**Kick-off: folding six-rotor drone for teaching and research labs**

Universities and technical schools want a drone that can lift their own sensors, travel in a car and be repaired by students. We will sell it ready to fly from our catalogue, 3,000 a year. Works cost with battery and electronics should stay under €550.

What it has to do:

- Wheelbase 695 mm between opposite rotor axes, to suit the labs' test rigs.
- Run from 22.2 V packs, for which customers have chargers.
- Carry 1.5 kg. Sensor mounts clamp onto two 10 mm rods at 60 mm centres. They need 60 mm of free rod and 150 mm of height beneath it.
- Full thrust at least 1.7 times the weight with payload.
- Hover for 15 minutes empty and 7 minutes with payload, leaving a fifth of the charge.
- Weigh no more than 3 kg with battery, without payload.
- Fit a case of 900 x 350 x 250 mm inside with the propellers off. Everything else folds by hand, with no tools and no loose parts.
- Survive a 3 g landing with payload while drifting sideways.
- Fly outdoors in dry weather and sun, from 0 to 40 °C.
- Turning parts balanced to G6.3 of ISO 21940, so that vibration does not spoil measurements.
- A broken propeller, motor or leg is changed with hex keys, without soldering.

We have a general machine shop with lathes, mills, routers, saws and presses, a moulding room for plastics and rubber, a print room and an electronics bench. Regular suppliers cover castings, extrusions, sheet metal, springs, gears, heat treatment, plating, circuit boards, batteries, motor parts and fasteners.

Please come back with a layout, the load cases behind it, and a plain list of what is met and what still needs testing.

The designer's answer:

**What the numbers ask for**

I plan on 2.36 kg empty, so 3.86 kg or 37.9 N with payload. Each rotor then hovers at 6.3 N and needs 10.7 N for the thrust target.

In a 3 g landing each leg takes 57 N upward. I add a sideways drag of 0.6 times that, 34 N. With the foot 59 mm outboard of the leg's pivot and 201 mm below it, this makes 57 × 0.059 + 34 × 0.201 = 10.2 N m.

**Six rotors on 695 mm**

Six equal arms put neighbouring rotors 347.5 mm apart. A 13 inch propeller (330 mm) leaves 17.5 mm between discs, while a 14 inch one would overlap. A 12 inch one needs about 8% more hover power, which takes over half the margin in empty flight time.

At 13 N, a propeller of this size needs about 170 W. At 7,300 rpm (764 rad/s) that is 0.22 N m. A direct-drive outrunner with a 40 x 6 mm stator gives 0.0251 N m/A, so 0.27 N m at 10.8 A and 0.2 N m lasting. Hover with payload needs about 0.11 N m. No gearing is needed.

Hover draws about 11 A empty and 22 A loaded. Four-fifths of a 4 Ah pack lasts 17 and 8.7 minutes.

**Getting it into the case**

Open, the frame is about 680 mm across its shorter way, against 350 mm in the case. Removable arms would need power plugs and leave loose parts. Folding all six is unnecessary: the two side arms span 773 mm, which fits. So four arms swing 57° sideways to lie beside the fixed pair, and both legs swing out to level.

Each folding arm pivots 43 mm from the centre, between two hub plates 23 mm apart. Fifty millimetres further out, its 16 mm tube snaps through a 15.4 mm mouth into a moulded clip. The clip is stop, latch and plate spacer in one; a second clip holds the folded arm. A thumbscrew would hold harder but could be forgotten. The clip should let go at about 60 N, or 3 N m at the pivot, against 0.27 N m of motor reaction.

Lift of 13 N puts 13 × 304.5 / 50 = 79 N on the clip, which passes it to the plates.

**Tubes and plates at this price**

Arms and legs are 16 x 14 mm tube; most plates are 2 mm sheet. Carbon is the obvious material, but dear over nearly 2 m of large tube and thirteen laminate plates per aircraft. Aluminium tube adds about 125 g, costs some 8% in hover power and stays bent after a crash. The cost aim decides for phenolic laminate. Carbon comes in the same stock sizes and can follow as a dearer option.

Static strength is sufficient in the arm: 13 N × 254.5 mm / 166 mm³ = 20 MPa at the clip, against roughly 100 MPa for phenolic laminate. Its fatigue strength has still to be worked out. Stiffness is the price paid. At a modulus of about 7 GPa, the rotor rises roughly 9 mm at full thrust.

**Legs that fold but do not collapse**

A snap clip alone cannot hold 10.2 N m. A sprung lever therefore hangs between the two cheeks of each leg and props two lugs on the leg's socket, 17.6 mm from the pivot. It carries 10,200 / 17.6 = 580 N, about 24 MPa on the lugs. The force runs through the lever's hinge, so the landing cannot lift it; a finger can. When the leg is folded, a window in the lever drops over the lugs' hooks.

The leg tube sees 8.7 N m at the socket's mouth, or 52 MPa. Its cross-screw hole lies in the bending plane and sees a similar nominal stress, with a local peak of two to three times that. This can pass the laminate's 100 MPa, so the tube needs a thicker wall, or the hole a quarter turn out of the bending plane.

**Carrying payload and battery in balance**

Two 10 mm rails run under the hub at 60 mm centres, in silicone grommets. The payload hangs at y = -34 (the nose points to -y) and the 570 g battery at y = +74. Their moments are 51 and 42 kg mm, which leaves the centre of mass about 2 mm forward. Without payload, the battery plate is clipped on at y = 0. Its straps also pass over the rails, so the clips are not alone in holding the pack.

**Power without a wiring loom**

The hub gap is full of arm roots and clips, so a separate distribution board has no good place. The upper plate is itself the board, in FR4 with heavy copper, and each arm's supply is soldered to it.

Supply and signal wires run inside the tubes to a speed controller under each motor. They leave through the fork of the socket, on the pivot axis, so folding hardly pulls them. A silicone bush keeps them off the tube's edge and the cross screw. Three phase leads plug into the controller.

Full throttle draws 6 × 10.8 + 1.3 = 66 A, from a pack rated at 100 A. We allow the main plug 45 A continuously, and all drives at their lasting rating would draw 49.3 A, which could overheat it. The flight controller is therefore set to bring the battery current down to 45 A after 5 seconds. Hover with payload needs 22 A, and thrust goes with power to the two-thirds, so (45 / 22)^(2/3) = 1.6 times the loaded weight can be held beyond that. A rubber channel guards the main leads at the lower plate's edge. The compass and satellite receiver stand on a mast, 111 mm above the power plate.

**Who makes what**

At 3,000 aircraft, moulds pay for the fittings. Clips, sockets, motor mounts, leg brackets, tees and propellers are PA6-GF30, with draft and brass inserts where screws enter. One clip shape serves ten places. Red and black mouldings show the pilot which way is forward. The canopy is ASA, which stands sunlight, with a 1.5 mm wall.

Laminate plates are drilled and routed, and tubes are sawn. Clamps and hangers are milled from 6061-T6 flat bar; spacers are turned.

We buy wound stators, magnets, 684 bearings and electronics, and turn the motor's aluminium base and bell, steel flux ring and shaft. The motor plate has slots for screw circles of 19 and 25 mm, so a complete bought motor can be a second source.

For G6.3, a 51 g rotor at 764 rad/s may have 6.3 / 764 × 51,000 / 1,000 = 0.42 g mm. Bell assembly and propeller are balanced separately to 0.08 g mm each.

The propeller must also sit true. With 0.1 mm of play in its bore, its 18 g could shift by 0.05 mm, which alone makes 0.9 g mm. The bore is therefore reamed to H7 for an h6 shaft, once the moulding has taken up its moisture. At most 0.02 mm of play is left, or 18 × 0.01 = 0.18 g mm. The 0.8 g plate on top has 0.1 mm of play on the same shaft, or 0.04 g mm. Together this makes 0.08 + 0.08 + 0.18 + 0.04 = 0.38 g mm.

**Building and repairing it**

The main leads are soldered to the bare upper plate first. Posts, mast base, clips and upper clamp halves follow, then the finished arms and the lower clamp halves. The lower plate arrives with its legs and hangers and closes the hub. Rails, battery plate, avionics and mast come next. Canopy, propellers and battery go on after a powered test.

A propeller comes off with two screws. A motor comes off on its plate with four screws and three plugs, and a leg with its two pivot screws. A whole arm does need soldering.

**Check against the brief**

- Wheelbase: met, 695 mm. Supply: met, six cells at 22.2 V.
- Payload of 1.5 kg and thrust: 78 / 37.9 = 2.06 by calculation, but held to about 1.6 after 5 seconds, which is short of the 1.7 asked for. Holding 1.7 takes 22 × 1.7^1.5 = 49 A, so a main plug rated above that, with the limit raised, is needed before release.
- Rods: met, 10 mm at 60 mm centres, with 71 mm free (60 asked for) and 197 mm to the ground (150).
- Hover: 17 and 8.7 minutes estimated, but 15.1 and 8.0 at 2.6 kg, with almost no margin when empty; to be tested.
- Mass: met on the 2.36 kg estimate, against 3 kg. Full wiring could bring it to 2.6 kg, and thrust to 1.9 times the loaded weight, or 1.5 times after 5 seconds. The wiring must therefore be weighed before plug, drives and pack are settled.
- Case: met, about 773 x 290 x 225 mm in 900 x 350 x 250 mm, propellers off.
- Folding by hand, no loose parts: met.
- Arms staying open in flight: not met, since a light knock can fold one.
- 3 g drifting landing: not shown, since the leg tube may break at its cross hole; to be tested once that is changed.
- Dry weather, sun and 0 to 40 °C: to be tested.
- Balance: 0.38 g mm by calculation, which leaves 0.42 - 0.38 = 0.04 g mm for the propeller's screws. A difference of 0.007 g between the two, 6 mm from the axis, uses that up, so they must be matched by weight; each rotor and propeller is to be tested against its own limit, then both together.
- Repair with hex keys: met for propeller, motor and leg.
- Cost: not costed; a priced parts list must show less than €550. Phenolic laminate, shared mouldings and the power-carrying plate serve it.

Trade-offs I accept:

- The arms are soft, with a bending frequency near 15 Hz, so control gains must be worked out in tethered flight before release.
- The main battery path has no fuse, as is usual on multirotors, since a blown one would drop the aircraft. Pulling the plug is the only isolation.
- Canopy and compass point 30° left of the nose, and the flight controller must be set for it.

What I do not accept, and must change before release:

- A sideways knock of about 10 N at its rotor can fold any of the four hinged arms, and in flight that drops the aircraft. Each needs a catch that shuts by itself and that only a finger can open, and a check of the arm's strength, as a crash will then load the arm instead of folding it.

The catch's place among the arm roots and clips, its spring and the load it must bear have still to be worked out. The model doesn't have it yet: its four hinged arms are held by the snap clips alone.

design.py (build123d, millimetres) builds the pieces and their assembly, and ends with product, the parts list, where each made piece names the folder of its shop programs. Its other words: bodies: what moves as one, the first standing still; joins: how the copies of a body hold; joints: a tree, each at 0 in the pose drawn; stops: copies that meet at the end of a range; followers: pushed along until they touch; springs: their two ends; order: each copy with the way it comes from, and how far; show: about six seconds of the product at work; limbs: a latch, tab or flap that bends as part of its piece; carries: the load of its use; yearly: how many are made in a year; spec: the ratings, loads, sizes and flows of such a product; drives: what moves each axis; tools: tool points with their payload; balances: it walks, flies, swims or balances; harnesses: wires and cables with their ends, holds and runs, cut to length. Part 1 of 3:

FILE: design.py
"""Folding hexacopter of 695 mm wheelbase, in phenolic laminate. The nose, between the two red mounts, points to -y."""

import functools
import math
from collections import defaultdict

from build123d import *


# Layout
ROTOR_R = 347.5
Z_ARM = 229
GAP = 23  # between the hub plates, and between the cheeks of a leg
PLATE = 2
Z_LOWER = Z_ARM - GAP / 2 - PLATE
Z_UPPER = Z_ARM + GAP / 2
Z_TOP = Z_UPPER + PLATE
ARMS = {"left": 0, "rear left": 60, "rear right": 120, "right": 180, "front right": 240, "front left": 300}
BLADE_BEARING = {"left": 74, "rear left": 155, "rear right": 33, "right": 96, "front right": 156, "front left": 31}
FOLD_WAY = {"rear left": -1, "rear right": 1, "front right": -1, "front left": 1}
PIVOT_R = 43
FOLD = 57
CLIP_AT, PARK_AT, LEG_CLIP_AT = 50, 62, 42  # from a pivot to the clip of the open arm, of the folded arm and of the leg
DRAFT, LEAD_IN = 1, 0.3
SHUT_OFF = 5  # the lean of an opening's edge where the halves of a mould shut on each other

# Fasteners: each screw that has no lock nut is set with medium thread locker,
# but those of the canopy and the satellite receiver go in dry, with a nylon patch, since the liquid cracks their plastics
M25, M3 = 2.5, 3
CLEAR_25, CLEAR_3, CORE_25 = 2.8, 3.3, 2.05
STEP_D, STEP_THREAD = 3.2, 3.6  # stepped hub screws
HUB_STEP, PIVOT_STEP = 1.8, 2.2
INSERT_D, INSERT_L, INSERT_HOLE = 3.5, 4, 4.6  # the hole and the insert's core; its knurl, 0.4 larger, melts into the wall and is not drawn

TUBE_D, TUBE_WALL = 16, 1
FOLDING_TUBE, FIXED_TUBE, LEG_TUBE = 262, 275, 185
TUBE_ROOT = 4  # from a pivot to the end of its tube
TUBE_TIP_R = PIVOT_R + TUBE_ROOT + FOLDING_TUBE
BUSH_L, BUSH_HOLES = 6, {"supply": (-2.7, 5.8), "pulse": (4.2, 2)}  # height and bore of each hole, for pairs 5.76 and 1.94 across
BUSH_SLEEVE, BUSH_WEB, BUSH_WEB_W = 4.1, (0.8, 2), 12.8  # a sleeve on a web covers the socket's cross screw
ROD_D, SKID_L, RAIL_L = 10, 280, 230

# Hub plates; each outline is a quarter or a half
RIM = [(100, 25), (96.5, 26.5), (74.5, 59), (77, 68.5), (74, 74), (25.5, 100), (16.5, 96), (16, 93.5)]
OPENING = [(31, 8.5), (25.5, 18.5), (25, 25), (18.5, 31), (8.5, 31), (6.5, 29)]
WINDOW = [(55.5, 4), (57, 6), (57, 12.5), (70, 19), (76, 15), (76, 11), (74.5, 9)]
SLOT, SLOT_X = [(12, 3), (7, 3), (6, 4.5)], 57
SPACER_D, SPACER_TAP, SPACER_Y = 5, 6, 82
CLAMP_X = (37.5, 95.5)
CLAMP_PITCH, CLAMP_L, CLAMP_T, CLAMP_SPLIT = 22, 28, 5, 0.4
BRACKET_X = 76.5  # inner screws of a leg bracket

# Solder pads of the upper plate: plus, minus
VOLTS, PEAK_AMPS, ARM_AMPS = 22.2, 10.8, 8  # six cells; each drive at full throttle and at its lasting rating
MODULE_AMPS, PAYLOAD_AMPS = 0.3, 1
LEAD_HOLES = {"main": 3.6, "module": 1.1, "arm": 1.9}
MAIN_PADS = [(12, -86), (-12, -86)]
LEAD_TIE_HOLES = [(x, y - 2) for x, y in MAIN_PADS]  # in the lower plate, for the ties that relieve the battery lead
GUARD_L, GUARD_DEPTH, GUARD_WALL = 31, 3.6, 1.5
MODULE_PADS = [(70, -57), (70, -63)]
SHUNT_AT, SENSE_PADS = (28, -63), [(22, -65), (22, -61)]  # the module reads the current either side of the shunt
PAYLOAD_PADS = [(32, -25), (32, -19)]
ARM_PADS = {"left": [(32, 19), (32, 25)], "right": [(-32, -19), (-32, -25)],
            "rear left": [(-4, 48), (-10, 48)], "rear right": [(4, 48), (10, 48)],
            "front right": [(4, -48), (10, -48)], "front left": [(-4, -48), (-10, -48)]}
ARM_TIE = (6.5, 35)  # a folding arm's supply is tied to the lower plate here, short of its pads

# Snap clip and root socket
CLIP_T, CLIP_TAIL, CLIP_HOLES = 10, 22.5, (9, 18.3)
CLIP_BORE, CLIP_MOUTH, CLIP_NOTCH, CLIP_CORING = 16.06, 15.4, 12, 2.8
FINGER = [(120, 2.7), (105, 2.2), (90, 1.6), (72, 1.4)]  # angle and thickness; the pair lets go of the tube at about 60 N
FINGER_TIP = (11, 10.4)  # under a knock it lands on the plate, which saves the finger
FINGER_ROOT, FINGER_FLEX = -4.4, 2.8  # where a finger bends, and by how many degrees
SOCKET_D, SOCKET_L, SOCKET_H = 21, 31, GAP - 0.2
SOCKET_NOSE, SOCKET_FORK, SOCKET_SLIT, SOCKET_BORE = 4.5, 13.8, 1.6, 16.2
SOCKET_PAD = [(1.5, 4.2), (7, 6), (17, 6), (20, 3)]
SOCKET_RIB = [(8, 9), (10, 11.2), (19, 11.2), (21, 9)]
SOCKET_RIB_W = 4
CROSS_AT, CROSS_W = 25, 21.1  # cross screw: its place, and the width over its seats

# Motor mount: x from the rotor axis outward, z from the tube's axis
SHELL = [(-70, 10.5), (-40, 10.5), (-30, 5.5)]
SHELL_H, SHELL_CHAMFER, SHELL_BLEND, SHELL_SPLIT = 10.5, 4.4, 2.5, 0.4
EAR_D, EAR_H = 7.4, 5
NECK_SQUEEZE = 0.1  # the cap's thin neck ears bend so far, then seat on two pads of the body
BAND_W, BAND_RISE = 6, 0.8  # the collar from ear to ear
CLAMP_EAR, NECK_EAR, NOSE_EAR = (-63.5, 13), (-37, 13), (20.5, 16.5)
FRAME = [(-39, 14), (-24, 22), (23, 22), (30, 18.5), (39, 11.5)]
FRAME_WINDOW = [(-32, 11), (-22.5, 18.8), (22.5, 18.8), (28.5, 16), (36.5, 10)]
HOOD = [(25.5, 20.75), (30, 18.5), (39, 11.5)]
HOOD_H, HOOD_CHAMFER = 8, 3.5
HOOD_HOLLOW = [(0, [(27.5, 15.8), (36.2, 9.7)]), (5.8, [(27.8, 13.6), (34, 9)])]
LEDGE = 2.5  # the motor plate lies at this height
RIB_X, RIB_W, RIB_T = (-33, 25.7), 3, 2
WIRE_WAY = (8, 4.5)
SEAT_RUN_OUT = 1.2  # the lead-in of the tube's seat runs on so far beyond the mouth
MOTOR_PLATE = [(-29.5, 5.8), (-40, 11), (-40.5, 15), (-38.5, 16.8), (-23, 20.5), (22, 20.5), (25, 18)]
NECK_WINDOW, NECK_SLOT = [(-26.5, 3.5), (-20, 7), (-15, 2)], ((-25, 11.5), (-22.5, 12.5), 2.6)
ESC, ESC_X = (44, 24, 9), 6
BULLET_AT, BULLET_D, BULLET_L, BULLET_PITCH = (13, 1, -11.2), 3.5, 10, 5  # three phase sockets under the speed controller
TIE_X, TIE_W, TIE_T = (-8, 7), 2.5, 1

# Motor, 4006 class: z from the underside of its base
STATOR_D, STATOR_H, STATOR_Z, STATOR_BORE, TEETH = 40, 6, 7, 13, 24
TOOTH_W, SLOT_MOUTH = 2, 1.2
COIL, COIL_W = (11.5, 18.3, 2), (2.6, 4.2)  # inner and outer radius, overhang; the width at either radius
POLES, MAGNET_T, AIR_GAP = 22, 1, 0.3
BELL_D, RING_BORE, RING_Z = 44.4, 42.7, 4.5
BELL_Z, SPIGOT_H, RIM_H, SPOKE_Z, SEAT_Z, SEAT_D = 15.5, 2, 1, 20, 22, 18
SPOKES, SPOKE_W, BELL_WINDOW_R, WINDOW_CORNER = 6, 2.4, (10, 19.8), 1.7
GRUB_Z, GRUB_FLAT, GRUB_FLAT_W = 19.9, 8.7, 3.4  # the grub screw's hole starts on a flat, and a like flat opposite keeps the balance
BASE_D, BASE_T, BASE_SHOULDER, BASE_H, BASE_BORE = 42, 4, 15, 14.5, 7.5
BASE_WINDOW_R, BASE_SPOKE_W = (12, 18), 7
LEAD_SLOT, LEAD_SLOT_H = 8.4, 3  # the phase leads lie side by side under the rim, which keeps them off the flux ring
BEARING_D, BEARING_W, BEARING_RACE, SHAFT_D, SHIM_T = 9, 4, 5.6, 4, 1  # bearing 684
BEARING_SEAT, BEARING_Z = BEARING_D - 0.01, (SHIM_T, BASE_H - BEARING_W)  # N7, with retaining compound
SHAFT_Z, GROOVE_D, GROOVE_W = (-1.8, 27.6), 3.2, 0.7  # DIN 6799 groove
SHAFT_PRESS, SHIM_D, SHIM_BORE = 0.02, 5.5, 4.1
MOTOR_HOLES = [(r * math.cos(math.radians(a)), r * math.sin(math.radians(a))) for r, a in ((12.5, 45), (9.5, 135), (12.5, 225), (9.5, 315))]  # M3 at 19 and 25
BOND = 0.06  # play on the diameter of a bonded seat
UNBALANCE = 0.08  # g mm at most: each bonded rotor and each propeller is balanced by itself, together to G6.3 of ISO 21940

# Propeller, 13 x 5.5 inch, on a 4 mm pilot with two M3 on a 12 mm circle
PROP_PITCH, PROP_HUB, PROP_PLATE, PROP_PLATE_BORE = 12, (26, 14, 4.5), (23, 11, 1.52), 4.1
PROP_PLAY = 0.02  # at most, for the sake of balance: the bore is reamed to H7 for the h6 shaft, once the moulding has taken up its moisture
BLADE = [  # radius, leading edge y and z, trailing edge y and z, thickness at the edges, crown
    (13, -7, 2.25, 7, 2.25, 4.3, 0.04), (18, -7.2, 2.4, 7.2, 1.8, 3, 0.6), (23, -7.6, 2.8, 8.4, 0.4, 1.6, 1.4),
    (28, -8, 3.1, 12.6, -2.6, 0.9, 2), (32, -8.2, 3.3, 18, -5.8, 0.8, 2.2), (60, -8.4, 3.3, 16, -4.6, 0.8, 2),
    (100, -7.8, 3.2, 12.6, -1.4, 0.8, 1.5), (135, -6, 3.1, 10, 0.5, 0.8, 1.1), (158, -4, 3, 8.2, 1.3, 0.8, 0.8),
    (165, -0.5, 2.6, 7.5, 1.5, 0.8, 0.4)]
BLADE_SPANS = (slice(0, 5), slice(4, 9), slice(8, 10))  # shank, blade, tip

# Landing gear
LEG_LEAN, LEG_X = 17, 90
BRACKET_T, BRACKET_WALL, BRACKET_W, BRACKET_SPAN = 4, 2.4, 32, (-23, 11)
Z_LEG = Z_LOWER - BRACKET_T - SOCKET_D / 2
BUFFER_D, BUFFER_L, BUFFER_FLOOR, BUFFER_GRIP = 18, 20, 4, 0.5
LEG_L = (Z_LEG - BUFFER_D / 2) / math.cos(math.radians(LEG_LEAN))
CHEEK = [(-20, 10.5), (-9.2, 10.5), (-8.2, 14.5), (-3.8, 14.5), (-2.8, 10.5), (5.5, 10.5), (8, 9), (11.5, 9), (11.5, 17), (14, 19.5), (18, 19.5), (20.5, 17),
         (20.5, 6), (15, -4), (7.5, -10), (5, -21), (9.5, -40.5), (8, -46.5), (-6.5, -51),
         (-11, -46.5), (-13, -26), (-19, -16), (-19, -9.5), (-14.5, -6), (-14.5, -2.4), (-20, -2.4)]
MORTISE_X, BACK_Z, LIP = (-9.5, 1.6), -6, (-16, -2.5)  # each cheek stands in a mortise and hooks over the lip of the back wall
CHEEK_SPACERS = [(-15, 4), (-14, -12)]
BRACKET_SIDE = [(-23, 14.5), (-23, -14), (-16, -20), (-6, -20), (11, -15), (20.5, -2), (20.5, 17), (18, 19.5), (14, 19.5), (11, 16.5), (11, 14.5)]
TEE_NECK, TEE_COLLAR, TEE_H, TEE_COLLAR_H = 20, 22.5, 36, 7.4
TEE_CROSS, TEE_END, TEE_L, TEE_BORE = 14, 15.5, 42, 10.2
TEE_LUG_Y, TEE_LUG_W, TEE_SLIT, TEE_SEAT = 14, 9.6, 1.2, 16.4
TEE_BLEND = 1.5  # where the neck meets the cross tube
TEE_LUG_Z = TEE_H - TEE_COLLAR_H / 2
TEE_FLOOR = LEG_L - TUBE_ROOT - LEG_TUBE

# Leg lock: a sprung lever hangs between the cheeks. Its end props the two lugs of the standing leg, 17.6 from the pivot, and its window drops over
# their hooks when the leg is folded. Both loads pass through the lever's hinge, so that only a finger lifts it.
LOCK_AT, LOCK_LEAN, LOCK_HOOKED, LOCK_LIFT = (16, 15), 6.5, 77, 88  # its hinge; degrees off plumb, and from there to the hooks and to its stop
LOCK_EYE, LOCK_W, LOCK_WINDOW_W, LOCK_PLAY = 8.6, GAP - 0.4, (14.2, 13.7), 0.2
LOCK_SIDE = [(0, -4), (8, -3.4), (32, -3.4), (32, 0.6), (38, 0.8), (38, 2), (30, 2.2), (25, 0.6), (14, 0.6), (0, 4)]
LOCK_WINDOW = [(-10, -5.4), (16.2, -5.4), (16.8, 6.6), (-10, 6.6)]
LUG, LUG_Z = [(20.8, 7), (22.1, 14), (32, 12.2), (31.8, 11.4), (30, 9), (30, 7)], (3, 6.5)
SPRING_WIRE, SPRING_R, SPRING_PITCH, SPRING_Z = 0.7, 3.25, 0.8, -5.5
SPRING_LEGS, SPRING_WIND, SPRING_PRELOAD = (8.7, 18.5), 7 * 360 - 69, 50  # it presses with 13 N mm, and with 37 when lifted

# Rails at the usual 60 mm of gimbal mounts, and the battery
RAIL_X, RAIL_DROP, RAIL_FRONT = 30, 13, -90
Z_RAIL = Z_LOWER - RAIL_DROP
HANGER_Y, HANGER_D, HANGER_BORE, HANGER_T = 74, 21, 17, 5
HANGER_PITCH, HANGER_TAP, HANGER_DRILL = 14, 4.3, 5.2
GROMMET_D, GROMMET_W = 22, 10
COLLAR_D, COLLAR_BORE, COLLAR_W = 14, 10.2, 6  # bonded to each rail on both sides of its rear grommet
RAIL_CLIP_T, RAIL_CLIP_DROP, RAIL_CLIP_MOUTH = 8, 12, 9.3
RAIL_CLIP_Y = HANGER_Y - COLLAR_W - (GROMMET_W + RAIL_CLIP_T) / 2
# The payload hangs on the 71 mm of free rail behind the front grommets, and the battery balances it from astride the rear hangers.
# Without a payload the battery plate is clipped on at y = 0, between the front grommets and the collars.
PAYLOAD_Y, TRAY_Y = -34, HANGER_Y
Z_TRAY = Z_RAIL - RAIL_CLIP_DROP - PLATE
TRAY = [(30, 4), (32, 8), (32, 50), (35, 53), (35, 69), (16, 69), (13, 66)]
TRAY_WINDOW, TRAY_WINDOW_Y = [(18, 2.5), (12, 5), (4, 5.5)], (-50, -26, 26, 50)
BATTERY = (50, 143, 40)
STRAP_Y, STRAP_W, STRAP_T, STRAP_SLOT = 22, 20, 1.2, 3  # the straps pass over both rails, on either side of the collars

# Avionics: centre and size of each case
DECK = [(25, 14), (28, 18), (28, 52), (23, 58), (14, 58), (11, 55)]
DECK_WINDOW, DECK_WINDOW_Y = [(16, 4), (13, 7)], 44
DECK_SLOT, DECK_SLOT_AT = (12, 2.6), (23, 23.5)
DAMPER, DAMPER_AT = (10, 10, 8), (22, 48)
Z_DECK = Z_TOP + DAMPER[2]
TAPE = (18, 18, 1)
CONTROLLER_AT, CONTROLLER = (0, -12), (40, 56, 15)
RECEIVER_AT, RECEIVER = (41, 61), (24, 40, 12)
MODULE_AT, MODULE = (49, -65), (24, 30, 10)
RADIO_AT, RADIO = (-68, -4), (40, 22, 11)
LIGHT_AT, LIGHT = (53, 63), (18, 18, 8)  # under the lower plate, where the pilot sees it
AERIAL_AT, AERIAL_BASE, WHIP_D, WHIP_L = (-53, 63), (18, 18, 7), 3, 55  # the receiver's two whips hang under the lower plate, square to each other
PAYLOAD_SOCKET = (19, 7.5, 4)
ANTENNA_D, ANTENNA_STUB, ANTENNA_L, ANTENNA_RISE = 8, 29, 64, 55

# Canopy: x toward its nose, z from the top of the upper plate; each facet by three corners, mirrored in y
CANOPY_BEARING, CANOPY_WALL = -60, 1.5
CANOPY_BLEND, POCKET_BLEND, BRIM_BLEND = 5, 2, 2.3  # on the outside; the inside follows one wall further in
FLANK = [(-14, 68, 44), (-78, 97, 14), (35, 95, 7)]
FACETS = [[(39, 19, 50), (39, -19, 50), (-29, 26, 54)],  # crown
          [(39, 19, 50), (39, -19, 50), (102, 16, 14)],  # nose
          [(102, 16, 14), (102, -16, 14), (108, 21, 3)],  # chin
          [(102, 16, 14), (73, 42, 30.5), (87, 56, 4)],  # cheek
          [(39, 19, 50), (-14, 68, 44), (73, 42, 30.5)],  # front shoulder
          [(6, 36, 52), (-104, 32, 52), (-14, 68, 44)],  # rear shoulder
          FLANK,
          [(-104, 32, 52), (-78, 75, 42), (-78, 97, 14)],  # rear quarter
          [(-104, 32, 52), (-104, -32, 52), (-107, 32, 16)]]  # tail
CANOPY_RIM = [(108, 21, 3), (108, -21, 3), (-78, 97, 14)]
POCKET_WALLS = [[(23, 80, 28), (23, 62, 36), (36, 63, 13.5)], [(23, 62, 36), (45, 43, 38), (53, 50, 13.5)], [(45, 43, 38), (73, 42, 30.5), (53, 50, 13.5)]]
POCKET_SKIRT = [(35, 95, 7), (87, 56, 4), (79, 48, 13.5)]
NOTCH_Z, NOTCH_SLOT = 28.5, 12
NOTCH_RAMP = [(-29, 26, 54), (-29, -26, 54), (-75, 13, NOTCH_Z)]
NOTCH_WALL = [(-29, 26, 54), (-104, 32, 52), (-75, 13, NOTCH_Z)]
VENTS, VENT_W = [[(-54, 83), (-43, 91)], [(-47, 81), (-36, 89)], [(-40, 79), (-30, 86)]], 1.8
VENT_THROAT = 1.6  # this width is cut square to the wall, which leaves a land of 0.6 on each lip
OPENING_LEAN = 3  # the draft of vents and mast slot
FLARE = 2 * math.tan(math.radians(OPENING_LEAN))
POST_AT, POST_H, POST_AF = (51, 60), 12, 5.5

# Satellite receiver on its mast
MAST_R, MAST_D, MAST_L, MAST_BORE, MAST_SEAT = 83, 8, 95, 6, 8.1
FOOT_D, FOOT_T, FOOT_W, FOOT_PITCH = 30, 3.5, 7, 23
CONE_D, NECK_D, NECK_H, MAST_FOOT = (17, 15), 11, 34, 14
DISH_D, DISH_T, DISH_HUB = 28, 2, 10
MAST_PIN, MAST_PIN_HOLE, MAST_PINS = (2, 10), 2.05, (5, MAST_L - 5)  # two cross pins clock dish and base on the mast
GPS_D, GPS_H, GPS_SEAM = 64, 13, 6
GPS_HOLES, GPS_TAP = [(0, 10), (0, -10)], 5
NOSE_BEARING = -90
COMPASS_YAW = CANOPY_BEARING - NOSE_BEARING  # the compass points along the canopy, so far left of the nose; the flight controller is set to this angle

UP = (Align.CENTER, Align.CENTER, Align.MIN)
DOWN = (Align.CENTER, Align.CENTER, Align.MAX)
BELOW = Plane(origin=(0, 0, 0), x_dir=(1, 0, 0), z_dir=(0, 0, -1))


def both_sides(half):
    """An outline that is symmetric about the x axis."""
    return [(x, -y) for x, y in half] + half[::-1]


def four_sides(quarter):
    """An outline that is symmetric about both axes."""
    half = quarter + [(-x, y) for x, y in quarter[::-1]]
    return half + [(-x, -y) for x, y in half]


def pair(x, y):
    return [(x, y), (x, -y)]


def four(x, y):
    return pair(x, y) + pair(-x, y)


def turned(point, angle):
    c, s = math.cos(math.radians(angle)), math.sin(math.radians(angle))
    return (point[0] * c - point[1] * s, point[0] * s + point[1] * c)


def spot(place, x=0, y=0, z=0):
    """A point of a placed piece in the product's frame."""
    return [round(v, 3) for v in (place * Pos(x, y, z)).position]


def way(place, x=0, y=0, z=0):
    """A direction of a placed piece in the product's frame."""
    return [round(v, 6) for v in (place * Pos(x, y, z)).position - place.position]


def pivot_frame(arm):
    return Rot(0, 0, ARMS[arm]) * Pos(PIVOT_R, 0, Z_ARM)


def clip_frames(arm):
    """The clips of the open and of the folded arm; their mouths face each other."""
    pivot, side = pivot_frame(arm), FOLD_WAY[arm]
    return [pivot * Pos(CLIP_AT, 0) * Rot(90 - 90 * side, 0, 0), pivot * Rot(0, 0, side * FOLD) * Pos(PARK_AT, 0) * Rot(90 + 90 * side, 0, 0)]


PIVOT_HOLES = [tuple(spot(pivot_frame(arm))[:2]) for arm in FOLD_WAY]
HUB_HOLES = [tuple(spot(at, 0, -y)[:2]) for arm in FOLD_WAY for at in clip_frames(arm) for y in CLIP_HOLES] + [(0, SPACER_Y)]
INNER_CLAMP_HOLES, OUTER_CLAMP_HOLES = (four(x, CLAMP_PITCH / 2) for x in CLAMP_X)
SPARE_HOLE = (0, -SPACER_Y)
BRACKET_HOLES = four(BRACKET_X, CLAMP_PITCH / 2)
HANGER_HOLES = four(RAIL_X - HANGER_PITCH / 2, HANGER_Y) + four(RAIL_X + HANGER_PITCH / 2, HANGER_Y)
ARM_TIE_HOLES = pair(0, ARM_TIE[1]) + four(2 * ARM_TIE[0], ARM_TIE[1])
POST_HOLES = [turned(p, CANOPY_BEARING) for p in pair(*POST_AT)]
MAST_HOLES = [turned(p, CANOPY_BEARING) for p in pair(-MAST_R, FOOT_PITCH / 2)]
KEY_HOLES = [p for p in BRACKET_HOLES + HANGER_HOLES if all(math.dist(p, q) > 6 for q in POST_HOLES + MAST_HOLES)]  # a key reaches the lower plate's screws
LEG_CLIP_HOLES = [turned((LEG_CLIP_AT, -y), LEG_LEAN - 90) for y in CLIP_HOLES]
BRACKET_INSERTS = pair(BRACKET_X - LEG_X, CLAMP_PITCH / 2) + pair(CLAMP_X[1] - LEG_X, CLAMP_PITCH / 2)


def outline(points, radius=0):
    """A polygon that faces +z, with its corners rounded."""
    clockwise = sum((b[0] - a[0]) * (b[1] + a[1]) for a, b in zip(points, points[1:] + points[:1])) > 0
    with BuildSketch() as shape:
        Polygon(*(points[::-1] if clockwise else points), align=None)
        if radius:
            fillet(shape.vertices(), radius)
    return shape.sketch


def creases(part):
    """The edges at which two faces of a solid meet at an angle."""
    normals = defaultdict(list)
    for face in part.faces():
        for edge in face.edges():
            normals[edge].append(face.normal_at(edge @ 0.5))
    return ShapeList(edge for edge, (first, *others) in normals.items() if others and first.get_angle(others[0]) > 2)


def spoke_windows(radii, count, width, start):
    """The openings between the spokes of a wheel."""
    with BuildSketch() as windows:
        Circle(radii[1])
        Circle(radii[0], mode=Mode.SUBTRACT)
        with PolarLocations(sum(radii) / 2, count, start):
            Rectangle(radii[1], width, mode=Mode.SUBTRACT)
        fillet(windows.vertices(), WINDOW_CORNER)
    return windows.sketch


# ---------------------------------------------------------------- plates and tubes


def cable_window():
    return outline(both_sides(WINDOW), 1.5)


def hub_windows():
    with BuildSketch() as windows:
        add(outline(four_sides(OPENING), 1.5))
        with PolarLocations(0, 6, 30):
            add(cable_window())
        with Locations((SLOT_X, 0), (-SLOT_X, 0)):
            add(outline(four_sides(SLOT), 1.3))
    return windows.sketch


def make_upper_plate():
    with BuildPart() as plate:
        extrude(outline(four_sides(RIM), 1.3), PLATE)
        extrude(hub_windows(), PLATE, mode=Mode.SUBTRACT)
        with Locations(*PIVOT_HOLES, *HUB_HOLES, *POST_HOLES, *MAST_HOLES, *KEY_HOLES, SPARE_HOLE):
            Hole(CLEAR_3 / 2)
        with Locations(*INNER_CLAMP_HOLES, *OUTER_CLAMP_HOLES):
            Hole(CLEAR_25 / 2)
        for lead, pads in (("main", MAIN_PADS), ("module", MODULE_PADS + SENSE_PADS + PAYLOAD_PADS), ("arm", sum(ARM_PADS.values(), []))):
            with Locations(*pads):
                Hole(LEAD_HOLES[lead] / 2)
    return plate.part


def make_lower_plate():
    with BuildPart() as plate:
        extrude(outline(four_sides(RIM), 1.3), PLATE)
        extrude(hub_windows(), PLATE, mode=Mode.SUBTRACT)
        with Locations(*PIVOT_HOLES, *HUB_HOLES, *BRACKET_HOLES, *HANGER_HOLES, *LEAD_TIE_HOLES, *ARM_TIE_HOLES, SPARE_HOLE):
            Hole(CLEAR_3 / 2)
        with Locations(*INNER_CLAMP_HOLES, *OUTER_CLAMP_HOLES):
            Hole(CLEAR_25 / 2)
    return plate.part


def make_motor_plate():
    with BuildPart() as plate:
        extrude(outline(both_sides(MOTOR_PLATE), 1.3), PLATE)
        with BuildSketch():
            Circle(4.5)  # clears the circlip
            with PolarLocations(11, 4, 45):
                SlotCenterToCenter(3, CLEAR_3)  # for motors with holes at 19 or 25
            with Locations((16, 0)):
                SlotOverall(11, 5, rotation=90)
            add(outline(both_sides(NECK_WINDOW), 1.3))
            for centre, tip in zip(pair(*NECK_SLOT[0]), pair(*NECK_SLOT[1])):
                SlotCenterPoint(centre, tip, NECK_SLOT[2])
        extrude(amount=PLATE, mode=Mode.SUBTRACT)
        with Locations(*pair(*NECK_EAR), *pair(*NOSE_EAR)):
            Hole(CLEAR_25 / 2)
    return plate.part


def make_leg_cheek():
    with BuildPart() as cheek:
        extrude(outline(CHEEK, 1.3), PLATE)
        with Locations((0, 0), *CHEEK_SPACERS, LOCK_AT, *LEG_CLIP_HOLES):
            Hole(CLEAR_3 / 2)
    return cheek.part


def make_battery_plate():
    with BuildPart() as plate:
        extrude(outline(four_sides(TRAY), 2), PLATE)
        with BuildSketch():
            with Locations(*[(0, y) for y in TRAY_WINDOW_Y]):
                add(outline(four_sides(TRAY_WINDOW), 1.5))
            with Locations(*four((BATTERY[0] + STRAP_SLOT) / 2, STRAP_Y)):
                SlotOverall(STRAP_W + 4, STRAP_SLOT, rotation=90)
        extrude(amount=PLATE, mode=Mode.SUBTRACT)
        with Locations(*four(RAIL_X, RAIL_CLIP_Y)):
            Hole(CLEAR_3 / 2)
    return plate.part


def make_deck():
    with BuildPart() as deck:
        extrude(outline(four_sides(DECK), 2), PLATE)
        with BuildSketch():
            with Locations((0, DECK_WINDOW_Y)):
                add(outline(four_sides(DECK_WINDOW), 2))
            with Locations(*PIVOT_HOLES):
                SlotOverall(9, 5, rotation=90)  # a key reaches the pivot screws
            with Locations(*four(*DECK_SLOT_AT)):
                SlotOverall(*DECK_SLOT, rotation=90)
        extrude(amount=PLATE, mode=Mode.SUBTRACT)
    return deck.part


def tube(diameter, length, *holes_at, hole=CLEAR_25):
    """A tube along x from the origin, with cross holes along y."""
    with BuildPart() as part:
        with BuildSketch(Plane.YZ):
            Circle(diameter / 2)
            Circle(diameter / 2 - TUBE_WALL, mode=Mode.SUBTRACT)
        extrude(amount=length)
        for x in holes_at:
            with Locations(Pos(x, 0) * Rot(90, 0, 0)):
                Hole(hole / 2)
    return part.part


def make_folding_tube():
    return tube(TUBE_D, FOLDING_TUBE, CROSS_AT - TUBE_ROOT)


def make_fixed_tube():
    return tube(TUBE_D, FIXED_TUBE)


def make_leg_tube():
    return tube(TUBE_D, LEG_TUBE, CROSS_AT - TUBE_ROOT)


def make_skid():
    return tube(ROD_D, SKID_L, SKID_L / 2)


def make_rail():
    return tube(ROD_D, RAIL_L)


def make_mast():
    return tube(MAST_D, MAST_L, *MAST_PINS, hole=MAST_PIN_HOLE)


# ---------------------------------------------------------------- hub fittings


def make_snap_clip():
    """The tube lies along x and snaps in from +y; the plates bear on top and bottom."""
    top = GAP / 2
    side = [(-CLIP_TAIL, top), (-6, top), *(turned((TUBE_D / 2 + thickness, 0), angle) for angle, thickness in FINGER), FINGER_TIP]
    mouth = [(0, CLIP_MOUTH / 2), (3, CLIP_MOUTH / 2), (FINGER_TIP[0] + 1, FINGER_TIP[1] - 1)]
    with BuildPart() as clip:
        with BuildSketch(Plane.YZ):
            add(outline(both_sides(side), 0.5))
            with Locations((-CLIP_TAIL, 0)):
                SlotOverall(21, CLIP_NOTCH, mode=Mode.SUBTRACT)
        extrude(amount=CLIP_T / 2, both=True, taper=DRAFT / 2)
        with BuildSketch(Plane.YZ):
            Circle(CLIP_BORE / 2)
            add(outline(both_sides(mouth)))
            with Locations(*pair(-sum(CLIP_HOLES) / 2, (GAP + CLIP_NOTCH) / 4 - 0.5)):
                Circle(CLIP_CORING / 2)  # cores out the wall between the inserts
        extrude(amount=CLIP_T, both=True, mode=Mode.SUBTRACT)
        with Locations(*[Rot(0, flip, 0) * Pos(0, -y, top) for y in CLIP_HOLES for flip in (0, 180)]):
            Cylinder(INSERT_D / 2, INSERT_HOLE, align=DOWN, mode=Mode.SUBTRACT)
    return clip.part


def socket_bore():
    r = SOCKET_BORE / 2
    with BuildPart() as bore:
        revolve(outline([(TUBE_ROOT, 0), (TUBE_ROOT, r), (SOCKET_L - 0.5, r), (SOCKET_L, r + 0.5), (SOCKET_L, 0)]), Axis.X)
    return bore.part


def pivot_socket(*features):
    """It pivots about z; the tube enters from +x, and its wires leave through the fork."""
    r = SOCKET_D / 2
    with BuildPart() as socket:
        revolve(outline([(1, 0), (SOCKET_L, 0), (SOCKET_L, r - 0.5), (SOCKET_L - 0.5, r), (6, r), (1, r - 2.5)]), Axis.X)
        for plane in (Plane.XY, BELOW):
            extrude(plane * outline(both_sides(SOCKET_PAD)), SOCKET_H / 2, taper=DRAFT)
            with Locations(plane):
                Cone(SOCKET_NOSE + 0.2, SOCKET_NOSE, SOCKET_H / 2, align=UP)
        for feature in features:
            add(feature)
        with Locations(Pos(CROSS_AT, 0) * Rot(90, 0, 0)):
            Cylinder(3.3, CROSS_W)
            Hole(CLEAR_25 / 2)
        with Locations((TUBE_ROOT, 0)):
            Box(SOCKET_D, 2 * SOCKET_D, SOCKET_FORK, align=(Align.MAX, Align.CENTER, Align.CENTER), mode=Mode.SUBTRACT)
        add(socket_bore(), mode=Mode.SUBTRACT)
        with BuildSketch():
            with Locations((SOCKET_L, 0)):
                SlotOverall(2 * (SOCKET_L - TUBE_ROOT - 1), SOCKET_SLIT)
        extrude(amount=SOCKET_H, both=True, mode=Mode.SUBTRACT)
        Hole(INSERT_D / 2)
    return socket.part


def make_root_socket():
    with BuildPart() as ribs:
        extrude(outline(SOCKET_RIB), SOCKET_RIB_W / 2, both=True, taper=DRAFT)
        mirror(about=Plane.XZ)
    return pivot_socket(ribs.part)


def make_leg_socket():
    """Its two lugs stand toward +y, on either side of the cross screw's head."""
    with BuildPart() as lugs:
        extrude(Plane.XY.offset(LUG_Z[0]) * outline(LUG), LUG_Z[1] - LUG_Z[0], taper=DRAFT / 2)
        mirror(about=Plane.XY)
    return pivot_socket(lugs.part)


def make_clamp_half():
    """It lies flat: the tube runs along z through the origin."""
    with BuildPart() as clamp:
        with BuildSketch():
            with Locations((0, CLAMP_SPLIT / 2)):
                Rectangle(CLAMP_L, (GAP - CLAMP_SPLIT) / 2, align=(Align.CENTER, Align.MIN))
            Circle(TUBE_D / 2, mode=Mode.SUBTRACT)
        extrude(amount=CLAMP_T / 2, both=True)
        with Locations(*[Pos(side * CLAMP_PITCH / 2, 0) * Rot(90, 0, 0) for side in (1, -1)]):
            Hole(CLEAR_25 / 2)
    return clamp.part


def make_spacer():
    with BuildPart() as spacer:
        Cylinder(SPACER_D / 2, GAP, align=UP)
        chamfer(spacer.edges().filter_by(GeomType.CIRCLE), 0.2)
        with Locations((0, 0, SPACER_TAP / 2), (0, 0, GAP - SPACER_TAP / 2)):
            Cylinder(M25 / 2, SPACER_TAP, mode=Mode.SUBTRACT)
        Hole(CORE_25 / 2)
    return spacer.part


def make_hanger():
    """It lies flat: the rail runs along z, and the foot is at +y."""
    with BuildPart() as hanger:
        with BuildSketch():
            Circle(HANGER_D / 2)
            Rectangle(HANGER_D, RAIL_DROP, align=(Align.CENTER, Align.MIN))
            Circle(HANGER_BORE / 2, mode=Mode.SUBTRACT)
        extrude(amount=HANGER_T / 2, both=True)
        with Locations(*[Pos(side * HANGER_PITCH / 2, RAIL_DROP) * Rot(90, 0, 0) for side in (1, -1)]):
            Cylinder(M25 / 2, HANGER_TAP, align=UP, mode=Mode.SUBTRACT)
            Cylinder(CORE_25 / 2, HANGER_DRILL, align=UP, mode=Mode.SUBTRACT)
    return hanger.part


def make_grommet():
    bore, groove, rim = (ROD_D - BUFFER_GRIP) / 2, (HANGER_BORE + BUFFER_GRIP) / 2, GROMMET_D / 2
    section = [(bore, GROMMET_W / 2), (rim, GROMMET_W / 2), (rim, HANGER_T / 2), (groove, HANGER_T / 2)]
    with BuildPart() as grommet:
        revolve(Plane.XZ * outline(both_sides(section)), Axis.Z)
        ends = grommet.edges().filter_by(GeomType.CIRCLE).group_by(Axis.Z)
        fillet(ends[0] + ends[-1], 1)
    return grommet.part


def bush_holes():
    with BuildPart() as holes:
        for x, bore in BUSH_HOLES.values():
            with Locations((x, 0)):
                Cylinder(bore / 2, BUSH_L, align=UP)
            with Locations((x, 0, BUSH_L)):
                Cone(bore / 2, bore / 2 + LEAD_IN, 2 * LEAD_IN, align=DOWN)
    return holes.part


def make_tube_bush():
    """It is slid along the wires into the root of an arm tube, along z, and keeps them off the cut edge and the cross screw."""
    reach = CROSS_AT - TUBE_ROOT
    with BuildPart() as bush:
        Cylinder((TUBE_D + BUFFER_GRIP) / 2 - TUBE_WALL, BUSH_L, align=UP)
        chamfer(bush.edges().sort_by(Axis.Z)[-1], 0.5)
        add(bush_holes(), mode=Mode.SUBTRACT)
        with BuildSketch(Plane.XZ):
            add(outline([(BUSH_WEB[0], BUSH_L), (BUSH_WEB[1], BUSH_L), (BUSH_WEB[1], reach), (BUSH_WEB[0], reach)]))
            with Locations((0, reach)):
                Circle(BUSH_SLEEVE / 2)
                Circle(M25 / 2, mode=Mode.SUBTRACT)
        extrude(amount=BUSH_WEB_W / 2, both=True)
    return bush.part


GUARD_SECTION = both_sides([(-GUARD_WALL, PLATE / 2), (-GUARD_WALL + 0.5, PLATE / 2 + 1), (0, PLATE / 2 + GUARD_WALL), (GUARD_DEPTH, PLATE / 2 + GUARD_WALL), (GUARD_DEPTH, PLATE / 2), (0, PLATE / 2)])


def make_edge_guard():
    """It lies along x, and the plate's edge enters from +y."""
    with BuildPart() as guard:
        extrude(Plane.YZ * outline(GUARD_SECTION), GUARD_L / 2, both=True)
    return guard.part


def make_rail_collar():
    return ring(COLLAR_D, COLLAR_BORE, COLLAR_W)


def make_rail_clip():
    """The rail lies along x and snaps in from +z; the battery plate is screwed under the foot."""
    r = ROD_D / 2
    with BuildPart() as clip:
        with BuildSketch(Plane.YZ):
            Circle(r + 1.5)
            Rectangle(7.4, RAIL_CLIP_DROP, align=(Align.CENTER, Align.MAX))
        extrude(amount=RAIL_CLIP_T / 2, both=True, taper=DRAFT / 2)
        with BuildSketch(Plane.YZ):
            Circle(r)
            add(outline(both_sides([(0, RAIL_CLIP_MOUTH / 2), (2.6, RAIL_CLIP_MOUTH / 2), (3.3, r - 0.1), (3.3, 2 * r), (2 * r, 2 * r)])), rotation=90)
        extrude(amount=RAIL_CLIP_T, both=True, mode=Mode.SUBTRACT)
        with Locations((0, 0, -RAIL_CLIP_DROP)):
            Cylinder(INSERT_D / 2, INSERT_HOLE, align=UP, mode=Mode.SUBTRACT)
    return clip.part


# ---------------------------------------------------------------- motor mount


@functools.cache
def clamp_shell():
    """The faceted outside of half a tube clamp, standing on z = 0."""
    with BuildPart() as shell:
        extrude(outline(both_sides(SHELL)), SHELL_H, taper=DRAFT)
        chamfer(shell.edges().group_by(Axis.Z)[-1].sort_by(Axis.X)[1:], SHELL_CHAMFER)
        fillet(shell.edges().filter_by(lambda e: e.center().Z > 1 and e.center().X > SHELL[0][0] + 1), SHELL_BLEND)
        with BuildPart() as band:
            with BuildSketch():
                with Locations((CLAMP_EAR[0], 0)):
                    Rectangle(BAND_W, 2 * SHELL[0][1])
            extrude(amount=SHELL_H + BAND_RISE, taper=DRAFT)
            chamfer(band.edges().filter_by(Axis.X).group_by(Axis.Z)[-1], SHELL_CHAMFER)
            fillet(band.edges().filter_by(Axis.X).filter_by(lambda e: e.center().Z > 1), SHELL_BLEND)
    return shell.part


@functools.cache
def tube_seat():
    """The room of the tube in a mount, with a lead-in, and a funnel for its wires."""
    mouth, end, r = SHELL[0][0], TUBE_TIP_R - ROTOR_R, TUBE_D / 2
    with BuildPart() as seat:
        revolve(outline([(mouth - SEAT_RUN_OUT, 0), (mouth - SEAT_RUN_OUT, r + 0.5 + SEAT_RUN_OUT), (mouth + 0.5, r), (end, r), (end, r - 1.5), (end + 5, r - 4.5), (end + 5, 0)]), Axis.X)
    return seat.part


def wire_way():
    """The wires leave the tube through this channel in the body's neck."""
    with BuildPart() as channel:
        with BuildSketch(BELOW):
            with Locations((SHELL[2][0] - 2, 0)):
                Rectangle(8, WIRE_WAY[0])
        extrude(amount=WIRE_WAY[1], taper=SHUT_OFF)
    return channel.part


def wire_arch():
    """The cap's half of that channel."""
    with BuildPart() as channel:
        with BuildSketch():
            with Locations((SHELL[2][0] - 2, 0)):
                Rectangle(8, WIRE_WAY[0])
        extrude(amount=LEDGE, taper=SHUT_OFF)
    return channel.part


def hood_hollow():
    with BuildPart() as hollow:
        for z, half in HOOD_HOLLOW:
            with BuildSketch(Plane.XY.offset(z)):
                add(outline(both_sides(half)))
        loft()
    return hollow.part


def make_mount_body():
    with BuildPart() as body:
        extrude(BELOW * outline(both_sides(FRAME)), EAR_H, taper=DRAFT)
        extrude(Plane.XY.offset(-EAR_H) * outline(both_sides(FRAME_WINDOW)), EAR_H, taper=DRAFT, mode=Mode.SUBTRACT)
        add(clamp_shell(), rotation=(180, 0, 0))
        with Locations(*pair(*CLAMP_EAR), *pair(*NECK_EAR), *pair(*NOSE_EAR)):
            Cone(EAR_D / 2 - 0.1, EAR_D / 2, EAR_H, align=DOWN)
        with Locations(*pair(*NOSE_EAR)):
            Cylinder(EAR_D / 2 - 0.2, LEDGE, align=UP)
        with Locations(*pair(*NECK_EAR)):
            Cylinder(EAR_D / 2 - 0.2, SHELL_SPLIT - NECK_SQUEEZE, align=UP)
        with Locations(*pair(-1.5, 20.4)):
            Box(20, 2.4, LEDGE, align=UP)
        with Locations(*pair(sum(RIB_X) / 2, (ESC[1] - RIB_W) / 2)):
            Box(RIB_X[1] - RIB_X[0], RIB_W, RIB_T, align=DOWN)  # the speed controller is tied to these ribs
        with Locations((RIB_X[1], 0)):
            Box(RIB_W, 2 * FRAME_WINDOW[2][1], RIB_T, align=DOWN)
        with BuildPart() as hood:
            extrude(outline(both_sides(HOOD)), HOOD_H, taper=2 * DRAFT)
            chamfer(hood.edges().group_by(Axis.Z)[-1].sort_by(Axis.X)[1:], HOOD_CHAMFER)
            fillet(hood.edges().filter_by(lambda e: e.center().Z > 1 and e.center().X > HOOD[0][0] + 1), SHELL_BLEND)
        for room in (hood_hollow(), tube_seat(), wire_way()):
            add(room, mode=Mode.SUBTRACT)
        with Locations(*pair(*CLAMP_EAR), *pair(*NECK_EAR), *pair(*NOSE_EAR)):
            Hole(INSERT_D / 2)
    return body.part


def make_mount_cap():
    with BuildPart() as cap:
        add(clamp_shell())
        with Locations(*pair(*CLAMP_EAR)):
            Cone(EAR_D / 2, EAR_D / 2 - 0.1, EAR_H - 1, align=UP)
        with Locations(*pair(*NECK_EAR)):
            Cylinder(EAR_D / 2, LEDGE, align=UP)
        with Locations((NECK_EAR[0], 0)):
            Box(EAR_D - 1, 2 * NECK_EAR[1], LEDGE, align=UP)
        add(tube_seat(), mode=Mode.SUBTRACT)
        add(wire_arch(), mode=Mode.SUBTRACT)
        split(bisect_by=Plane.XY.offset(SHELL_SPLIT))  # the gap that lets the screws squeeze the tube
        with Locations(*pair(*CLAMP_EAR), *pair(*NECK_EAR)):
            Hole(CLEAR_25 / 2)
    return cap.part


# ---------------------------------------------------------------- motor and propeller


def make_motor_base():
    with BuildPart() as base:
        Cylinder(BASE_D / 2, BASE_T, align=UP)
        Cylinder(BASE_SHOULDER / 2, STATOR_Z, align=UP)
        Cylinder((STATOR_BORE - BOND) / 2, BASE_H, align=UP)
        Hole(BASE_BORE / 2)
        Cylinder(BEARING_SEAT / 2, BEARING_Z[0] + BEARING_W, align=UP, mode=Mode.SUBTRACT)
        with Locations((0, 0, BEARING_Z[1])):
            Cylinder(BEARING_SEAT / 2, BEARING_W, align=UP, mode=Mode.SUBTRACT)
        ends = base.edges().filter_by(GeomType.CIRCLE).group_by(Axis.Z)
        chamfer(ends[0] + ends[-1], LEAD_IN)
        extrude(spoke_windows(BASE_WINDOW_R, 4, BASE_SPOKE_W, 45), BASE_T, mode=Mode.SUBTRACT)
        with Locations((0, -BASE_D / 2)):
            Box(LEAD_SLOT, BASE_D - sum(BASE_WINDOW_R), LEAD_SLOT_H, align=UP, mode=Mode.SUBTRACT)  # the phase leads leave here
        with Locations(*MOTOR_HOLES):
            Hole(M3 / 2)
    return base.part


BELL_SECTION = [((RING_BORE - BOND) / 2, BELL_Z), ((RING_BORE - BOND) / 2, BELL_Z + SPIGOT_H), (BELL_D / 2, BELL_Z + SPIGOT_H),
                (BELL_D / 2, BELL_Z + SPIGOT_H + RIM_H / 2), ((BELL_D - RIM_H) / 2, BELL_Z + SPIGOT_H + RIM_H),
                (BELL_WINDOW_R[1] - 1, BELL_Z + SPIGOT_H + RIM_H), (SEAT_D / 2, SPOKE_Z), (SEAT_D / 2, SEAT_Z)]


def grub_flats():
    """Two notches in the bell's hub, each open to a window."""
    with BuildSketch() as notches:
        with Locations(*pair(0, GRUB_FLAT + WINDOW_CORNER)):
            SlotCenterToCenter(GRUB_FLAT_W, 2 * WINDOW_CORNER)
    return notches.sketch


def make_motor_bell():
    with BuildPart() as bell:
        revolve(Plane.XZ * outline([(SHAFT_D / 2, BELL_Z), *BELL_SECTION, (SHAFT_D / 2 + LEAD_IN, SEAT_Z), (SHAFT_D / 2, SEAT_Z - LEAD_IN)]), Axis.Z)
        extrude(spoke_windows(BELL_WINDOW_R, SPOKES, SPOKE_W, 0), SEAT_Z, mode=Mode.SUBTRACT)
        extrude(grub_flats(), SEAT_Z, mode=Mode.SUBTRACT)
        with GridLocations(PROP_PITCH, 0, 2, 1):
            Hole(M3 / 2)
        with Locations(Pos(0, 0, GRUB_Z) * Rot(-90, 0, 0)):
            Cylinder(M25 / 2, GRUB_FLAT, align=UP, mode=Mode.SUBTRACT)
    return bell.part


def make_flux_ring():
    with BuildPart() as ring:
        with BuildSketch(Plane.XY.offset(RING_Z)):
            Circle(BELL_D / 2)
            Circle(RING_BORE / 2, mode=Mode.SUBTRACT)
        extrude(amount=BELL_Z + SPIGOT_H - RING_Z)
    return ring.part


def make_motor_shaft():
    with BuildPart() as shaft:
        with Locations((0, 0, SHAFT_Z[0])):
            Cylinder(SHAFT_D / 2, SHAFT_Z[1] - SHAFT_Z[0], align=UP)
        chamfer(shaft.edges().filter_by(GeomType.CIRCLE), 0.3)
        with Locations((0, 0, BELL_Z)):
            Cylinder((SHAFT_D + SHAFT_PRESS) / 2, SEAT_Z - BELL_Z, align=UP)
        with BuildSketch():
            Circle(SHAFT_D)
            Circle(GROOVE_D / 2, mode=Mode.SUBTRACT)
        extrude(amount=-GROOVE_W, mode=Mode.SUBTRACT)
    return shaft.part


def ring(outside, bore, height):
    with BuildPart() as part:
        Cylinder(outside / 2, height, align=UP)
        Hole(bore / 2)
    return part.part


def make_bearing_spacer():
    return ring(SHIM_D, SHIM_BORE, SHIM_T)


def blade_section(row, hand):
    """An aerofoil with a flat underside and a land at each edge; hand is 1 for a clockwise propeller."""
    r, y0, z0, y1, z1, land, crown = row

    def at(share, lift):
        return (r, hand * (y0 + share * (y1 - y0)), z0 + share * (z1 - z0) + lift)

    with BuildLine() as section:
        Bezier(at(0, land / 2), at(0.06, land / 2 + 1.5 * crown), at(0.5, land / 2 + 1.15 * crown), at(1, land / 2))
        Polyline(at(1, land / 2), at(1, -land / 2), at(0, -land / 2), at(0, land / 2))
    return Face(section.wire())


def propeller(hand):
    with BuildPart() as blade:
        for span in BLADE_SPANS:
            loft([blade_section(row, hand) for row in BLADE[span]])
    with BuildPart() as prop:
        Box(*PROP_HUB, align=UP)
        with PolarLocations(0, 2):
            add(blade.part)
        Hole((SHAFT_D + PROP_PLAY) / 2)
        with GridLocations(PROP_PITCH, 0, 2, 1):
            Hole(CLEAR_3 / 2)
    return prop.part


def make_clockwise_propeller():
    return propeller(1)


def make_anticlockwise_propeller():
    return propeller(-1)


def make_propeller_plate():
    with BuildPart() as plate:
        with BuildSketch():
            SlotOverall(*PROP_PLATE[:2])
            Circle(PROP_PLATE_BORE / 2, mode=Mode.SUBTRACT)
            with GridLocations(PROP_PITCH, 0, 2, 1):
                Circle(CLEAR_3 / 2, mode=Mode.SUBTRACT)
        extrude(amount=PROP_PLATE[2])
    return plate.part


# ---------------------------------------------------------------- landing gear


def bracket_holes(side=1):
    """The holes of the four inserts, two mortises for the cheeks' tenons, and a groove on either side for the leg of the lock's spring."""
    top = SOCKET_D / 2 + BRACKET_T
    with BuildPart() as holes:
        with BuildSketch(BELOW.offset(-top)):
            with Locations(*pair(sum(MORTISE_X) / 2, (GAP + PLATE) / 2 - 0.15)):
                Rectangle(MORTISE_X[1] - MORTISE_X[0], PLATE + 0.3)
            with Locations((sum(MORTISE_X) / 2, -side * (GAP / 2 + PLATE))):
                Rectangle(MORTISE_X[1] - MORTISE_X[0], 0.6)  # play for the far cheek
        extrude(amount=BRACKET_T + 0.5)
        with Locations(*[(x, y, top) for x, y in BRACKET_INSERTS]):
            Cylinder(INSERT_D / 2, BRACKET_T + 0.5, align=DOWN)
        with Locations(*[(x, y, top) for x, y in pair(BRACKET_SPAN[1], SPRING_Z)]):
            Box(9, SPRING_WIRE + 0.5, top - LOCK_AT[1] + SPRING_R + SPRING_WIRE / 2, align=DOWN)
    return holes.part

def make_left_leg_bracket():
    """The leg pivots about y through the origin and folds toward +x."""
    inner, under = GAP / 2 + PLATE, SOCKET_D / 2
    side = Plane.XZ.offset(-inner)
    (x0, x1), top = BRACKET_SPAN, under + BRACKET_T
    with BuildPart() as bracket:
        extrude(side * outline(BRACKET_SIDE), -BRACKET_WALL)
        for plane, thin in ((side, 0), (Plane.XZ.offset(BRACKET_W / 2), 0.3)):
            back = x0 + BRACKET_WALL + 0.3 - thin
            with BuildSketch(plane):  # base, back wall and lip
                add(outline([(x0 + thin, top), (x0 + thin, BACK_Z + thin), (LIP[0] - thin, BACK_Z + thin), (LIP[0] - thin, LIP[1] - thin), (back, LIP[1] - thin),
                             (back, under + thin), (x1 - thin, under + thin), (x1 - thin, top)]))
        loft()
        add(bracket_holes(), mode=Mode.SUBTRACT)
        with Locations(side):
            with Locations((0, 0), LOCK_AT):
                Hole(2.8)  # clears the screw heads of both hinges
            with Locations(*CHEEK_SPACERS):
                Hole(CLEAR_25 / 2)
    return bracket.part


def make_right_leg_bracket():
    with BuildPart() as bracket:
        mirror(make_left_leg_bracket(), Plane.XZ)
    return bracket.part


def lock_window():
    with BuildPart() as window:
        extrude(outline(LOCK_WINDOW), LOCK_W, both=True)
        plan = [(x, width / 2) for (x, _), width in zip(LOCK_WINDOW[::2], LOCK_WINDOW_W)]
        extrude(Plane.XZ * outline(both_sides(plan)), LOCK_EYE, both=True, mode=Mode.INTERSECT)
    return window.part


def make_leg_lock():
    """It swings about z and reaches along x; the leg lies toward -y."""
    with BuildPart() as lock:
        with BuildSketch():
            Circle(LOCK_EYE / 2)
            add(outline(LOCK_SIDE, 0.3))
        extrude(amount=LOCK_W / 2, both=True, taper=DRAFT / 2)
        add(lock_window(), mode=Mode.SUBTRACT)
        with Locations(*[Rot(flip, 0, 0) * Pos(0, 0, LOCK_W / 2) for flip in (0, 180)]):
            CounterSinkHole((SPACER_D + LOCK_PLAY) / 2, (SPACER_D + LOCK_PLAY) / 2 + LEAD_IN, counter_sink_angle=90)
        with Locations(*[Pos(LOCK_SIDE[4][0], 0, side * LOCK_W / 2) * Rot(0, 45, 0) for side in (1, -1)]):
            Box(8, LOCK_EYE, 8, mode=Mode.SUBTRACT)  # the finger tab is pointed
    return lock.part


SPRING_RISE = SPRING_PITCH * SPRING_WIND / 360
SPRING_TIPS = [(-SPRING_LEGS[0], -SPRING_R, SPRING_Z), (*turned((SPRING_LEGS[1], -SPRING_R), SPRING_WIND), SPRING_Z + SPRING_RISE)]


def make_lock_spring():
    with BuildPart() as spring:
        with Locations((0, 0, SPRING_Z - SPRING_WIRE / 2)):
            add(ring(2 * SPRING_R + SPRING_WIRE, 2 * SPRING_R - SPRING_WIRE, SPRING_RISE + SPRING_WIRE))
        for tip, length, bearing in zip(SPRING_TIPS, SPRING_LEGS, (0, SPRING_WIND + 180)):
            with Locations(Pos(tip) * Rot(0, 0, bearing) * Rot(0, 90, 0)):
                Cylinder(SPRING_WIRE / 2 - 0.01, length, align=UP)
    return spring.part


def tee_leg_bore():
    section = [(0, 7), (6, 7), (6.8, TEE_FLOOR), (TUBE_D / 2, TEE_FLOOR), (TUBE_D / 2, TEE_H - 0.5), (TUBE_D / 2 + 0.5, TEE_H), (0, TEE_H)]
    with BuildPart() as bore:
        revolve(Plane.XZ * outline(section), Axis.Z)
        with Locations((0, TEE_LUG_Y - 1, TEE_H)):
            Box(TEE_SLIT, 14, 16, align=DOWN)
    return bore.part


def tee_skid_bore():
    with BuildPart() as bore:
        revolve(outline(both_sides([(0, TEE_L / 2), (TEE_BORE / 2 + 0.5, TEE_L / 2), (TEE_BORE / 2, TEE_L / 2 - 0.5)])), Axis.Y)
    return bore.part


def make_skid_tee():
    """The skid lies along y, and the leg enters from +z."""
    collar, end = TEE_H - TEE_COLLAR_H, TEE_L / 2
    neck = [(0, 0), (TEE_CROSS / 2 - 0.5, 0), (TEE_NECK / 2, 10), (TEE_NECK / 2, collar - 1), (TEE_COLLAR / 2, collar), (TEE_COLLAR / 2, TEE_H), (0, TEE_H)]
    cross = [(0, end), (TEE_END / 2, end), (TEE_END / 2, end - 4), (TEE_CROSS / 2, end - 5)]
    with BuildPart() as tee:
        revolve(Plane.XZ * outline(neck), Axis.Z)
        revolve(outline(both_sides(cross)), Axis.Y)
        fillet(tee.edges().filter_by(GeomType.BSPLINE), TEE_BLEND)
        for flip in (90, -90):
            with Locations(Pos(0, TEE_LUG_Y - 1, TEE_LUG_Z) * Rot(0, flip, 0)):
                Cone(5, 4.8, TEE_LUG_W / 2, align=UP)
            with Locations(Rot(0, flip, 0)):
                Cone(3.6, 3.3, TEE_SEAT / 2, align=UP)
        split(bisect_by=Plane.XY.offset(TEE_H), keep=Keep.BOTTOM)
        add(tee_leg_bore(), mode=Mode.SUBTRACT)
        add(tee_skid_bore(), mode=Mode.SUBTRACT)
        with Locations(Plane.YZ):
            with Locations((0, 0)):
                Hole(CLEAR_25 / 2)
            with Locations((TEE_LUG_Y, TEE_LUG_Z)):
                Hole(CLEAR_25 / 2)
                Cylinder(INSERT_D / 2, TEE_LUG_W, align=DOWN, mode=Mode.SUBTRACT)
    return tee.part


def make_skid_buffer():
    """Its floor lies on z = 0, and it opens toward +z."""
    r, bore, top = BUFFER_D / 2, (ROD_D - BUFFER_GRIP) / 2, BUFFER_L - BUFFER_FLOOR
    section = [(0, -BUFFER_FLOOR), (r - 2.5, -BUFFER_FLOOR), (r - 1.5, -1), (r, 0), (r, 4), (r - 1.5, 5), (r - 1.5, 7), (r, 8), (r, 12),
               (r - 1.5, 13), (r - 2, top), (bore, top), (bore, 0), (0, 0)]
    with BuildPart() as buffer:
        with BuildSketch(Plane.XZ) as half:
            add(outline(section))
            fillet(half.vertices().filter_by(lambda v: v.X > bore + 1 or v.Y > top - 1), 0.8)
        revolve(axis=Axis.Z)
    return buffer.part


# ---------------------------------------------------------------- canopy and mast


def facet(corners, side=1):
    """The plane through three corners, facing upward; side -1 mirrors it."""
    a, b, c = (Vector(x, side * y, z) for x, y, z in corners)
    normal = (b - a).cross(c - a)
    return Plane(origin=a, z_dir=normal if normal.Z > 0 else -normal)


def bounded(planes, inset, keep, blend):
    """A block cut back to the planes, each lowered by the inset, with the creases between them blended."""
    with BuildPart() as block:
        with Locations((0, 0, 30)):
            Box(300, 300, 70 if keep == Keep.BOTTOM else 80)
        skin = block.part.shell()
        for plane in planes:
            split(bisect_by=plane.offset(-inset), keep=keep)
        fillet(block.edges().filter_by(lambda e: skin.distance_to(e.center()) > 0.01), blend)
    return block.part


@functools.cache
def canopy_body(inset):
    """The solid under the canopy's skin, or under a skin that lies so much further in."""
    hull = [facet(corners, side) for corners in FACETS for side in ((1,) if corners[1][1] < 0 else (1, -1))]
    with BuildPart() as body:
        add(bounded(hull, inset, Keep.BOTTOM, CANOPY_BLEND - inset))
        for side in (1, -1):  # the two screw pockets
            walls = [facet(corners, side) for corners in POCKET_WALLS]
            for floor in (Plane.XY.offset(POST_H + CANOPY_WALL), facet(POCKET_SKIRT, side)):
                add(bounded([*walls, floor], inset, Keep.TOP, POCKET_BLEND + inset), mode=Mode.SUBTRACT)
        notch = [facet(NOTCH_RAMP), facet(NOTCH_WALL), facet(NOTCH_WALL, -1), Plane.XY.offset(NOTCH_Z)]
        add(bounded(notch, inset, Keep.TOP, POCKET_BLEND + inset), mode=Mode.SUBTRACT)
        fillet(creases(body.part).filter_by(lambda e: e.center().Z > 0), BRIM_BLEND - inset)
    return body.part


def vent(upper, lower):
    """A drafted slot down through the sloping flank. Its sketch is wider over the lower end, so that the opening has one width."""
    wall = facet(FLANK).offset(-CANOPY_WALL / 2)
    high, low = (wall.intersect(Axis((*at, 0), (0, 0, 1))).Z for at in (upper, lower))
    top, bottom, run = high + 2 * CANOPY_WALL, low - 2 * CANOPY_WALL, Vector(lower) - Vector(upper)
    small, large = ((VENT_W + FLARE * (top - z)) / 2 for z in (high, low))
    tangent = 90 + math.degrees(math.asin((large - small) / run.length))
    with BuildPart() as slot:
        with BuildSketch(Plane(origin=(*upper, top), x_dir=run, z_dir=(0, 0, -1))):
            with BuildLine():
                head = CenterArc((0, 0), small, tangent, 360 - 2 * tangent)
                foot = CenterArc((run.length, 0), large, -tangent, 2 * tangent)
                Line(head @ 1, foot @ 0)
                Line(foot @ 1, head @ 0)
            make_face()
        extrude(amount=top - bottom, taper=OPENING_LEAN)
    return slot.part
